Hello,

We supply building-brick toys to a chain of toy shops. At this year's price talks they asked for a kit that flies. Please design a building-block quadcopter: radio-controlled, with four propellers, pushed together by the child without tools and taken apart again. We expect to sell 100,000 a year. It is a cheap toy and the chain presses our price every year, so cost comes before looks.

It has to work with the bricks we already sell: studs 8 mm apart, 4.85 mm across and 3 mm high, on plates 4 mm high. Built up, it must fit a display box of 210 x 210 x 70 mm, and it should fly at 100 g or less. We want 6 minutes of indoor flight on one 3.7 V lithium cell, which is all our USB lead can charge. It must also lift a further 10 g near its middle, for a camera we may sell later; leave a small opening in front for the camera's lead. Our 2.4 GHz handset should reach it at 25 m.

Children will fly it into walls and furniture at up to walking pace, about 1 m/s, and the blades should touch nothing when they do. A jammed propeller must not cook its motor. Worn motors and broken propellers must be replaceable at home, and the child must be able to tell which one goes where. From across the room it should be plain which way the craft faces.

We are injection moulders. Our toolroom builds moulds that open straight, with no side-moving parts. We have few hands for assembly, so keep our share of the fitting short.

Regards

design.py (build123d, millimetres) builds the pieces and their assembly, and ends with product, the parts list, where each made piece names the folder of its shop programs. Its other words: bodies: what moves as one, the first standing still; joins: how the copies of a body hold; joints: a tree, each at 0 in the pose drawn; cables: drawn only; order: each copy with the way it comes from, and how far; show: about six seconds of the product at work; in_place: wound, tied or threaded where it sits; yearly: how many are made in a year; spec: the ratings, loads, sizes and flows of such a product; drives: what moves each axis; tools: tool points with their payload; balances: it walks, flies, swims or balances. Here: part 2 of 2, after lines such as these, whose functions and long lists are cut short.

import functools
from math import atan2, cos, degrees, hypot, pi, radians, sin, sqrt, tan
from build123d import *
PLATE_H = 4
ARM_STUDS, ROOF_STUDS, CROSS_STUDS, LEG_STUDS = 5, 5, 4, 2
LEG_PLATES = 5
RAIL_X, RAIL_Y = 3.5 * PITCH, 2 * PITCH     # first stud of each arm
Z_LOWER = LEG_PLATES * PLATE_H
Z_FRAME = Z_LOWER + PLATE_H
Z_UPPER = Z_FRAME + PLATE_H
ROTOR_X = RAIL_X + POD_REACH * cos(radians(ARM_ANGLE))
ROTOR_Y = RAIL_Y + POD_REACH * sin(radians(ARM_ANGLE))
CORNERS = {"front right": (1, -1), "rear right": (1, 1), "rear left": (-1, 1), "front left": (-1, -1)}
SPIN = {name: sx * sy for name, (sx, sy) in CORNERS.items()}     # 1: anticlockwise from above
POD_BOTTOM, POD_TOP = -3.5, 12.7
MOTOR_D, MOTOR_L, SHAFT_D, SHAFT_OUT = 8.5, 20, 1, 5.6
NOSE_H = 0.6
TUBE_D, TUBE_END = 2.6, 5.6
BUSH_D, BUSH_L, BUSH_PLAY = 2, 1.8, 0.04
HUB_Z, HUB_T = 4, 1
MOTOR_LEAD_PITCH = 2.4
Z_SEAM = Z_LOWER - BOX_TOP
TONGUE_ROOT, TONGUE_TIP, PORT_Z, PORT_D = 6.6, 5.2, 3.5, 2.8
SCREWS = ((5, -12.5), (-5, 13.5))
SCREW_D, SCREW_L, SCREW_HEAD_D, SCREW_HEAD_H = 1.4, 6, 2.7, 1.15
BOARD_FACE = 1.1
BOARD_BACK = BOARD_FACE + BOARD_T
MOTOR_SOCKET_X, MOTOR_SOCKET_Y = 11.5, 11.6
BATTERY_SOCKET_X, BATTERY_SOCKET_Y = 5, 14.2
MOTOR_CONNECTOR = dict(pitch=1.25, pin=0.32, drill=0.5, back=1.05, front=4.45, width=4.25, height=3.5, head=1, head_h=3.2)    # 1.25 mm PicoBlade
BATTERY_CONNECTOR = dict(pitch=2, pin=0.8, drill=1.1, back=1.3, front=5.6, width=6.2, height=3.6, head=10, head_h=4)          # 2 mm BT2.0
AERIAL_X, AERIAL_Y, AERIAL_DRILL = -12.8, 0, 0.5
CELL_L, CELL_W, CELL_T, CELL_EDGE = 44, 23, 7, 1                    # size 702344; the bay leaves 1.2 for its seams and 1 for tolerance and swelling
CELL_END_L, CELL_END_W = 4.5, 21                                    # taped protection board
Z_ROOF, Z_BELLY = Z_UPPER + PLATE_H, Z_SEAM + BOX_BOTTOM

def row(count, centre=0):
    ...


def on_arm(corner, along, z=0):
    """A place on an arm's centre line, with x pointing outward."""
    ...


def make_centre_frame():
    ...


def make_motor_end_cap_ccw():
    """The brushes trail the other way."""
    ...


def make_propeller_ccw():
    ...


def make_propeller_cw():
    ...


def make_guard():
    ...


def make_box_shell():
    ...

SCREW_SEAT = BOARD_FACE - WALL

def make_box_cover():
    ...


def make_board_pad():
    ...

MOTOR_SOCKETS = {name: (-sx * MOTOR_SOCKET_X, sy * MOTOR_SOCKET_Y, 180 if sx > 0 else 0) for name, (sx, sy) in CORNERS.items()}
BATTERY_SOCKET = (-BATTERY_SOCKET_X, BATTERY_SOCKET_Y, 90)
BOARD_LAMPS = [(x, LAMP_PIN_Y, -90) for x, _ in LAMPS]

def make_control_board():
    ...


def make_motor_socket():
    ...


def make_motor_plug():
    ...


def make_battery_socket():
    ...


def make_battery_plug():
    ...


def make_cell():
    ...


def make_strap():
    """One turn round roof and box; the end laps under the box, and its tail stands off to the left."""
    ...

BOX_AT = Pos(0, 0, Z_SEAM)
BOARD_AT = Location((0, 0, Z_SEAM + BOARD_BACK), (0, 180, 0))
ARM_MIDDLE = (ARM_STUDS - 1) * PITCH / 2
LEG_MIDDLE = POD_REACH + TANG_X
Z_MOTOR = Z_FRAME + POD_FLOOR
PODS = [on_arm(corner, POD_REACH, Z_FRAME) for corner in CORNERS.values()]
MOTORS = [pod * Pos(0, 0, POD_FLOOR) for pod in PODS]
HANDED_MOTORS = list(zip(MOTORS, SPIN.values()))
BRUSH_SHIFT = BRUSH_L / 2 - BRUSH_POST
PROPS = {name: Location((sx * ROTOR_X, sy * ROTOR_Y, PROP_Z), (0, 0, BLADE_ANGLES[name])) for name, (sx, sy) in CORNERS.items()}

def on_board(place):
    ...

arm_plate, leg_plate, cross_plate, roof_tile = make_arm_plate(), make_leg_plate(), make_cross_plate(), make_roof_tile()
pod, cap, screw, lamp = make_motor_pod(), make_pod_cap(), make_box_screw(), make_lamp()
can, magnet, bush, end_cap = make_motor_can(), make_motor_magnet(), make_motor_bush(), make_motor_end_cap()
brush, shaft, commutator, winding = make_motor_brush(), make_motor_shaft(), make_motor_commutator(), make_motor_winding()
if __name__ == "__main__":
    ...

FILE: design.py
    end_cap_ccw, motor_socket, motor_plug = make_motor_end_cap_ccw(), make_motor_socket(), make_motor_plug()
    assembly = Compound(children=[
        Pos(0, 0, Z_FRAME) * make_centre_frame(),  # Centre frame-1
        *[on_arm(corner, ARM_MIDDLE, Z_LOWER) * arm_plate for corner in CORNERS.values()],  # Arm plate
        *[on_arm(corner, ARM_MIDDLE, Z_UPPER) * Rot(0, 0, 180 * (name == "rear left")) * arm_plate for name, corner in CORNERS.items()],  # Arm plate
        *[on_arm(corner, LEG_MIDDLE, Z_LOWER - (k + 1) * PLATE_H) * leg_plate for corner in CORNERS.values() for k in range(LEG_PLATES)],  # Leg plate
        *[Pos(0, side * RAIL_Y, Z_LOWER) * cross_plate for side in (-1, 1)],  # Cross plate
        *[Location((x, 0, Z_UPPER), (0, 0, 90 if x > 0 else -90)) * roof_tile for x, _ in row(CROSS_STUDS)],  # Roof tile
        *[place * pod for place in PODS],  # Motor pod
        *[place * Pos(0, 0, POD_TOP) * cap for place in PODS],  # Pod cap
        *[place * can for place in MOTORS],  # Motor can
        *[place * Pos(0, 0, TUBE_END) * magnet for place in MOTORS],  # Motor magnet
        *[place * Pos(0, 0, z) * bush for place in MOTORS for z in (TUBE_END, MOTOR_L + NOSE_H - BUSH_L)],  # Motor bush
        *[place * end_cap for place, spin in HANDED_MOTORS if spin < 0],  # Motor end cap
        *[place * end_cap_ccw for place, spin in HANDED_MOTORS if spin > 0],  # Motor end cap CCW
        *[place * Rot(0, 0, turn) * Pos(0, -spin * BRUSH_SHIFT) * brush for place, spin in HANDED_MOTORS for turn in (0, 180)],  # Motor brush
        *[place * shaft for place in MOTORS],  # Motor shaft
        *[place * commutator for place in MOTORS],  # Motor commutator
        *[place * Pos(0, 0, HUB_Z) * winding for place in MOTORS],  # Motor winding
        PROPS["front right"] * make_propeller_cw(),  # Blue propeller CW-1
        PROPS["rear right"] * make_propeller_ccw(),  # Black propeller CCW-1
        PROPS["rear left"] * make_propeller_cw(),  # Black propeller CW-1
        PROPS["front left"] * make_propeller_ccw(),  # Blue propeller CCW-1
        Location() * make_guard(),  # Guard-1
        BOX_AT * make_box_shell(),  # Box shell-1
        BOX_AT * make_box_cover(),  # Box cover-1
        *[BOX_AT * Location((*place, SCREW_SEAT), (180, 0, 0)) * screw for place in SCREWS],  # Box screw
        BOARD_AT * make_control_board(),  # Control board-1
        BOX_AT * Pos(0, 0, BOARD_BACK) * make_board_pad(),  # Board pad-1
        *[on_board(place) * lamp for place in BOARD_LAMPS],  # Lamp
        *[on_board(place) * motor_socket for place in MOTOR_SOCKETS.values()],  # Motor socket
        *[on_board(place) * motor_plug for place in MOTOR_SOCKETS.values()],  # Motor plug
        on_board(BATTERY_SOCKET) * make_battery_socket(),  # Battery socket-1
        on_board(BATTERY_SOCKET) * make_battery_plug(),  # Battery plug-1
        Pos(0, 0, Z_LOWER) * make_cell(),  # Cell-1
        Location() * make_strap(),  # Strap-1
    ])


# ---------------------------------------------------------------- product
BLUE, BLACK = "#3c9be2 plastic", "#1d1d1f plastic"
MOTOR = ("coreless brushed motor 8520, 8.5 x 20 mm, 3.7 V 2.5 A, 42000 rpm, 1 mm shaft, "
         "from a set of 2 clockwise (red and blue leads) and 2 anticlockwise (white and black leads)")
PROPELLERS = {"front right": "Blue propeller CW-1", "rear right": "Black propeller CCW-1", "rear left": "Black propeller CW-1", "front left": "Blue propeller CCW-1"}
NUMBER = {name: k + 1 for k, name in enumerate(CORNERS)}
ARMS = list(NUMBER.values())
UP, DOWN = [0, 0, 1], [0, 0, -1]
MOTOR_LEAD_D, BATTERY_LEAD_D, AERIAL_D = 0.75, 1.5, 0.5     # thin-walled 26 AWG, 20 AWG and 30 AWG


def made(folder, material, finish):
    return {"folder": folder, "material": material, "finish": finish}


def bought(name, material, finish, grams):
    return {"bought": name, "material": material, "finish": finish, "grams": grams}


def copies(piece, numbers):
    return [f"{piece}-{k}" for k in numbers]


def leg_of(arm):
    return copies("Leg plate", range((arm - 1) * LEG_PLATES + 1, arm * LEG_PLATES + 1))


def rotor_of(arm):
    return [f"Motor {part}-{arm}" for part in ("shaft", "commutator", "winding")]


def stator_of(arm):
    end_cap = f"Motor end cap-{(arm + 1) // 2}" if arm % 2 else f"Motor end cap CCW-{arm // 2}"
    return [f"Motor can-{arm}", f"Motor magnet-{arm}", end_cap] + [f"Motor {part}-{k}" for part in ("bush", "brush") for k in (2 * arm - 1, 2 * arm)]


def arm_joins(name):
    arm = NUMBER[name]
    lower, upper, pod_copy = f"Arm plate-{arm}", f"Arm plate-{arm + 4}", f"Motor pod-{arm}"
    stack = [lower, *leg_of(arm)]
    pressed = [(lower, "Centre frame-1"), (upper, "Centre frame-1"), (lower, pod_copy), (upper, pod_copy), *zip(stack, stack[1:]),
               (f"Motor can-{arm}", pod_copy), (PROPELLERS[name], f"Motor shaft-{arm}"),
               (f"Motor plug-{arm}", f"Motor socket-{arm}")]     # the plugs are held by contacts and a friction lock
    return [[*pair, "press"] for pair in pressed] + [[f"Pod cap-{arm}", pod_copy, "snap"], ["Guard-1", pod_copy, "snap"],
                                                     [f"Motor socket-{arm}", "Control board-1", "solder"]]


def point(x, y, z, *way):
    return ["airframe", [round(x, 2), round(y, 2), round(z, 2)], list(way)]


def motor_lead(name, side, colour):
    """From the motor's end cap, out through the pod's floor, behind the leg, to the plug in the side of the box."""
    sx, sy = CORNERS[name]
    plug_end = MOTOR_SOCKET_X + MOTOR_CONNECTOR["front"] + MOTOR_CONNECTOR["head"]
    plug_y = MOTOR_SOCKET_Y + side * MOTOR_CONNECTOR["pitch"] / 2
    plug_z = Z_SEAM + BOARD_FACE - MOTOR_CONNECTOR["height"] / 2
    lift = side * MOTOR_LEAD_D * 0.6
    way = [(ROTOR_X, ROTOR_Y + side * MOTOR_LEAD_PITCH / 2, Z_MOTOR, 0, 0, -1),
           (ROTOR_X + 1.4, ROTOR_Y - 6, 16.4 - lift, 0.1, -1, -0.25),
           (ROTOR_X - 3.5, ROTOR_Y - 17, 15 - lift, -0.5, -0.87, -0.08),
           (37, 22.5, 13.6 - lift, -0.7, -0.7, -0.08),
           (26, 14, 11.6 - lift, -0.93, -0.35, -0.2),
           (plug_end, plug_y, plug_z, -1, 0, 0)]
    return {"d": MOTOR_LEAD_D, "finish": f"{colour} plastic", "through": [point(sx * x, sy * y, z, sx * u, sy * v, w) for x, y, z, u, v, w in way]}


def battery_lead(side, colour):
    """From the cell's taped end, along the box and round its corner, to the plug in its rear face."""
    x, shift = CELL_L / 2 - CELL_END_L / 2, side * BATTERY_CONNECTOR["pitch"] / 2
    plug_end = BATTERY_SOCKET_Y + BATTERY_CONNECTOR["front"] + BATTERY_CONNECTOR["head"]
    plug_z = Z_SEAM + BOARD_FACE - BATTERY_CONNECTOR["height"] / 2
    return {"d": BATTERY_LEAD_D, "finish": f"{colour} plastic", "through": [
        point(x, 2 - shift, Z_LOWER, 0, 0, -1), point(x, 9, 14.5 - shift, 0, 1, 0), point(x, plug_end + 1, 14 - shift, 0, 1, -0.1),
        point((x + BATTERY_SOCKET_X) / 2, plug_end + 7.5 + 0.6 * shift, 12.2 - 0.6 * shift, -1, 0, -0.2),
        point(BATTERY_SOCKET_X - shift, plug_end, plug_z, 0, -1, 0)]}


product = {
    "name": "Building-block quadcopter",
    "yearly": 100000,
    "pieces": {
        "Centre frame": made("centre_frame", "ABS", BLUE),
        "Arm plate": made("arm_plate", "ABS", BLACK),
        "Leg plate": made("leg_plate", "ABS", BLACK),
        "Cross plate": made("cross_plate", "ABS", BLACK),
        "Roof tile": made("roof_tile", "ABS", BLACK),
        "Motor pod": made("motor_pod", "ABS", BLUE),
        "Pod cap": made("pod_cap", "ABS", BLUE),
        "Blue propeller CW": made("propeller_cw", "PP", BLUE),
        "Black propeller CW": made("propeller_cw", "PP", BLACK),
        "Blue propeller CCW": made("propeller_ccw", "PP", BLUE),
        "Black propeller CCW": made("propeller_ccw", "PP", BLACK),
        "Guard": made("guard", "PP", BLACK),
        "Box shell": made("box_shell", "ABS", BLUE),
        "Box cover": made("box_cover", "ABS", BLUE),
        "Control board": made("control_board", "FR4", "black plastic"),
        "Board pad": made("board_pad", "foam", "dark grey foam"),
        "Box screw": {"bought": f"TAPPING {SCREW_D}x{SCREW_L}"},
        "Motor can": bought(MOTOR, "steel DC01", "nickel", 2.1),
        "Motor magnet": bought(MOTOR, "neodymium", "dark grey paint", 2),
        "Motor bush": bought(MOTOR, "sintered bronze", "bronze", 0.03),
        "Motor end cap": bought(MOTOR, "PBT-GF30", "white plastic", 0.1),
        "Motor end cap CCW": bought(MOTOR, "PBT-GF30", "black plastic", 0.1),
        "Motor brush": {"bought": MOTOR, "material": "phosphor bronze", "finish": "brass"},
        "Motor shaft": bought(MOTOR, "stainless steel 420", "stainless steel", 0.15),
        "Motor commutator": bought(MOTOR, "PBT-GF30", "brass", 0.07),
        "Motor winding": bought(MOTOR, "copper", "copper", 0.6),
        "Lamp": bought("blue LED lamp 3 mm, 3 V 20 mA, legs formed", "acrylic", "clear", 0.1),
        "Motor socket": bought("socket PicoBlade 53048-0210, 1.25 mm pitch, 2 poles, side entry, 2.5 A", "PA6", "white plastic", 0.08),
        "Motor plug": bought("plug PicoBlade 51021-0200, 1.25 mm pitch, 2 poles, 2.5 A on 26 AWG, plus in cavity 1", "PA6", "white plastic", 0.05),
        "Battery socket": bought("socket BT2.0, 2 poles, side entry, 9 A, 15 A in bursts", "PA6", "white plastic", 0.3),
        "Battery plug": bought("plug BT2.0 with a ribbed, moulded-on grip, 2 poles, 9 A, 15 A in bursts", "PA6", "white plastic", 0.5),
        "Cell": bought("lithium polymer pouch cell 702344, 3.7 V 600 mAh 25C with protection board", "aluminium", "black plastic", 16.5),
        "Strap": {**bought("hook-and-loop strap 20 x 170", "fabric", "#b4b9c6 fabric", 1.2), "inside": "#1d1d1f fabric"},
    },
    "bodies": {"airframe": ["Centre frame-1"], **{f"{name} rotor": [*rotor_of(arm), PROPELLERS[name]] for name, arm in NUMBER.items()}},
    "joins": [
        *[join for name in CORNERS for join in arm_joins(name)],
        *[[copy, "Centre frame-1", "press"] for copy in copies("Cross plate", (1, 2)) + copies("Roof tile", range(1, CROSS_STUDS + 1))],
        *[[copy, "Box shell-1", "press"] for copy in copies("Cross plate", (1, 2))],
        *[[copy, "Control board-1", "solder"] for copy in ("Lamp-1", "Lamp-2", "Battery socket-1")],
        ["Battery plug-1", "Battery socket-1", "press"],  # held by its sprung contacts
        ["Board pad-1", "Control board-1", "glue"],      # self-adhesive
        ["Strap-1", "Box shell-1", "tie"],
    ],
    "joints": [{"name": name, "type": "hinge", "on": "airframe", "moves": f"{name} rotor", "at": [sx * ROTOR_X, sy * ROTOR_Y, Z_MOTOR + MOTOR_L], "axis": UP}
               for name, (sx, sy) in CORNERS.items()],
    # Direct drive: 42,000 rpm without load, 0.83 mN m/A, 0.35 ohm; 0.09 ohm in each switch, shunt and lead, 0.05 in the cell and its plug.
    # Hover, at a figure of merit of 0.54: 18,900 rpm, 1.15 mN m, 1.5 A at 69% duty; with payload 20,000 rpm, 1.3 mN m, 1.7 A at 74%.
    # Full throttle on a cell at 3.7 V, just inside the current limit: 24,500 rpm, 1.95 mN m, 142 g in all, 1.7 times its weight; at 3.5 V, 131 g.
    "drives": [{"joint": name, "by": [f"Motor can-{arm}", f"Motor shaft-{arm}"], "rated": 0.0015, "peak": 0.002, "speed": 252000, "brake": False}
               for name, arm in NUMBER.items()],
    "tools": [{"on": "Box cover-1", "at": [0, 0, Z_BELLY], "payload_kg": 0.01}],
    "balances": True,       # it flies
    # VBAT: the cell, 3.7 V, 4 A in hover and 10 A in a burst of full throttle, by two 20 AWG leads and the battery plug to J1.
    #   This plug is the off switch: its ribbed grip stands 10 out of the box's rear face.
    # +3V0: regulator U4 from VBAT, 3 V, 40 mA, for controller U1, inertial sensor U2 and radio U3, all on the board.
    # Motors: front right, rear right, rear left and front left are switched by Q1 to Q4 (5 A, 20 A pulsed), with flyback diodes D1 to D4 (2 A, 7 A pulsed),
    #   through J2 to J5 and a pair of 26 AWG leads each. Red and white are plus, on pin 1 of every socket; the hand lies in the motor.
    #   Their gates are pulled low, so they stop at zero throttle, on signal loss and in reset.
    # Current: U1 reads each motor on its own shunt, R17 to R20, ramps it up at the start and trims its duty to 2.5 A. A blocked rotor would draw 8.6 A;
    #   one that stays at the limit under half duty for 0.2 s is taken as blocked, and all four stop until the throttle has been closed.
    # Lamps: D5 and D6 from VBAT, 10 mA each, switched by Q5; their legs stand in the board. Aerial: 30 mm of wire from U3.
    # There are no brakes, encoders, fans or stop button.
    "cables": [
        *[motor_lead(name, side, colour) for name in CORNERS for side, colour in zip((SPIN[name], -SPIN[name]), ("white", "black") if SPIN[name] > 0 else ("red", "blue"))],
        battery_lead(1, "black"), battery_lead(-1, "red"),
        {"d": AERIAL_D, "finish": "white plastic", "through": [
            point(AERIAL_X, AERIAL_Y, Z_SEAM + BOARD_BACK, 0, 0, 1), point(AERIAL_X + 1, AERIAL_Y - 4, Z_SEAM + PORT_Z + 2, 0.3, -1, 0),
            point(AERIAL_X + 6, -16.5, Z_SEAM + PORT_Z + 2, 1, -0.2, 0), point(AERIAL_X + 15, -17, Z_SEAM + PORT_Z + 2, 1, 0, 0)]},
    ],
    "order": [
        {"group": "board", "steps": [
            {"put": ["Control board-1"]},
            {"put": [*copies("Motor socket", ARMS), "Battery socket-1", "Lamp-1", "Lamp-2"], "from": DOWN, "travel": 8},
            {"put": ["Board pad-1"], "from": UP, "travel": 8}]},
        {"put": ["Box shell-1"]},
        {"put": ["@board"], "from": DOWN, "travel": 20},
        {"put": ["Box cover-1"], "from": DOWN, "travel": 20},
        {"put": copies("Box screw", (1, 2)), "from": DOWN, "travel": 15},
        {"put": copies("Cross plate", (1, 2)), "from": UP, "travel": 12},
        {"put": ["Centre frame-1"], "from": UP, "travel": 12},
        {"put": copies("Arm plate", ARMS), "from": DOWN, "travel": 25},
        *[step for name, arm in NUMBER.items() for step in (
            {"group": f"{name} pod", "steps": [
                {"put": [f"Motor pod-{arm}"]},
                {"put": stator_of(arm) + rotor_of(arm), "from": UP, "travel": 25},
                {"put": [f"Pod cap-{arm}"], "from": UP, "travel": 20}]},
            {"put": [f"@{name} pod"], "from": UP, "travel": 20})],
        {"put": copies("Arm plate", [arm + 4 for arm in ARMS]), "from": UP, "travel": 25},
        *[{"put": [leg_of(arm)[k] for arm in ARMS], "from": DOWN, "travel": 20} for k in range(LEG_PLATES)],
        {"put": ["Cell-1"], "from": UP, "travel": 25},
        *[{"put": [copy], "from": UP, "travel": 15} for copy in copies("Roof tile", range(1, CROSS_STUDS + 1))],
        {"put": ["Strap-1"], "in_place": "wound"},
        {"put": ["Guard-1"], "from": UP, "travel": 30},
        {"put": list(PROPELLERS.values()), "from": UP, "travel": 25},
        *[{"put": [f"Motor plug-{NUMBER[name]}"], "from": [sx, 0, 0], "travel": 12} for name, (sx, _) in CORNERS.items()],
        {"put": ["Battery plug-1"], "from": [0, 1, 0], "travel": 12},
    ],
    "show": [{"light": True, "seconds": 0.5},
             {"move": {name: SPIN[name] * 360 for name in CORNERS}, "seconds": 1.5},
             {"move": {name: SPIN[name] * 2520 for name in CORNERS}, "seconds": 2.5, "steady": True},
             {"move": {name: SPIN[name] * 3600 + 360 for name in CORNERS}, "seconds": 1.5, "steady": True}],
    "spec": {"grams": 84, "volts": 3.7, "watts": 15, "run_hours": 0.1},
}
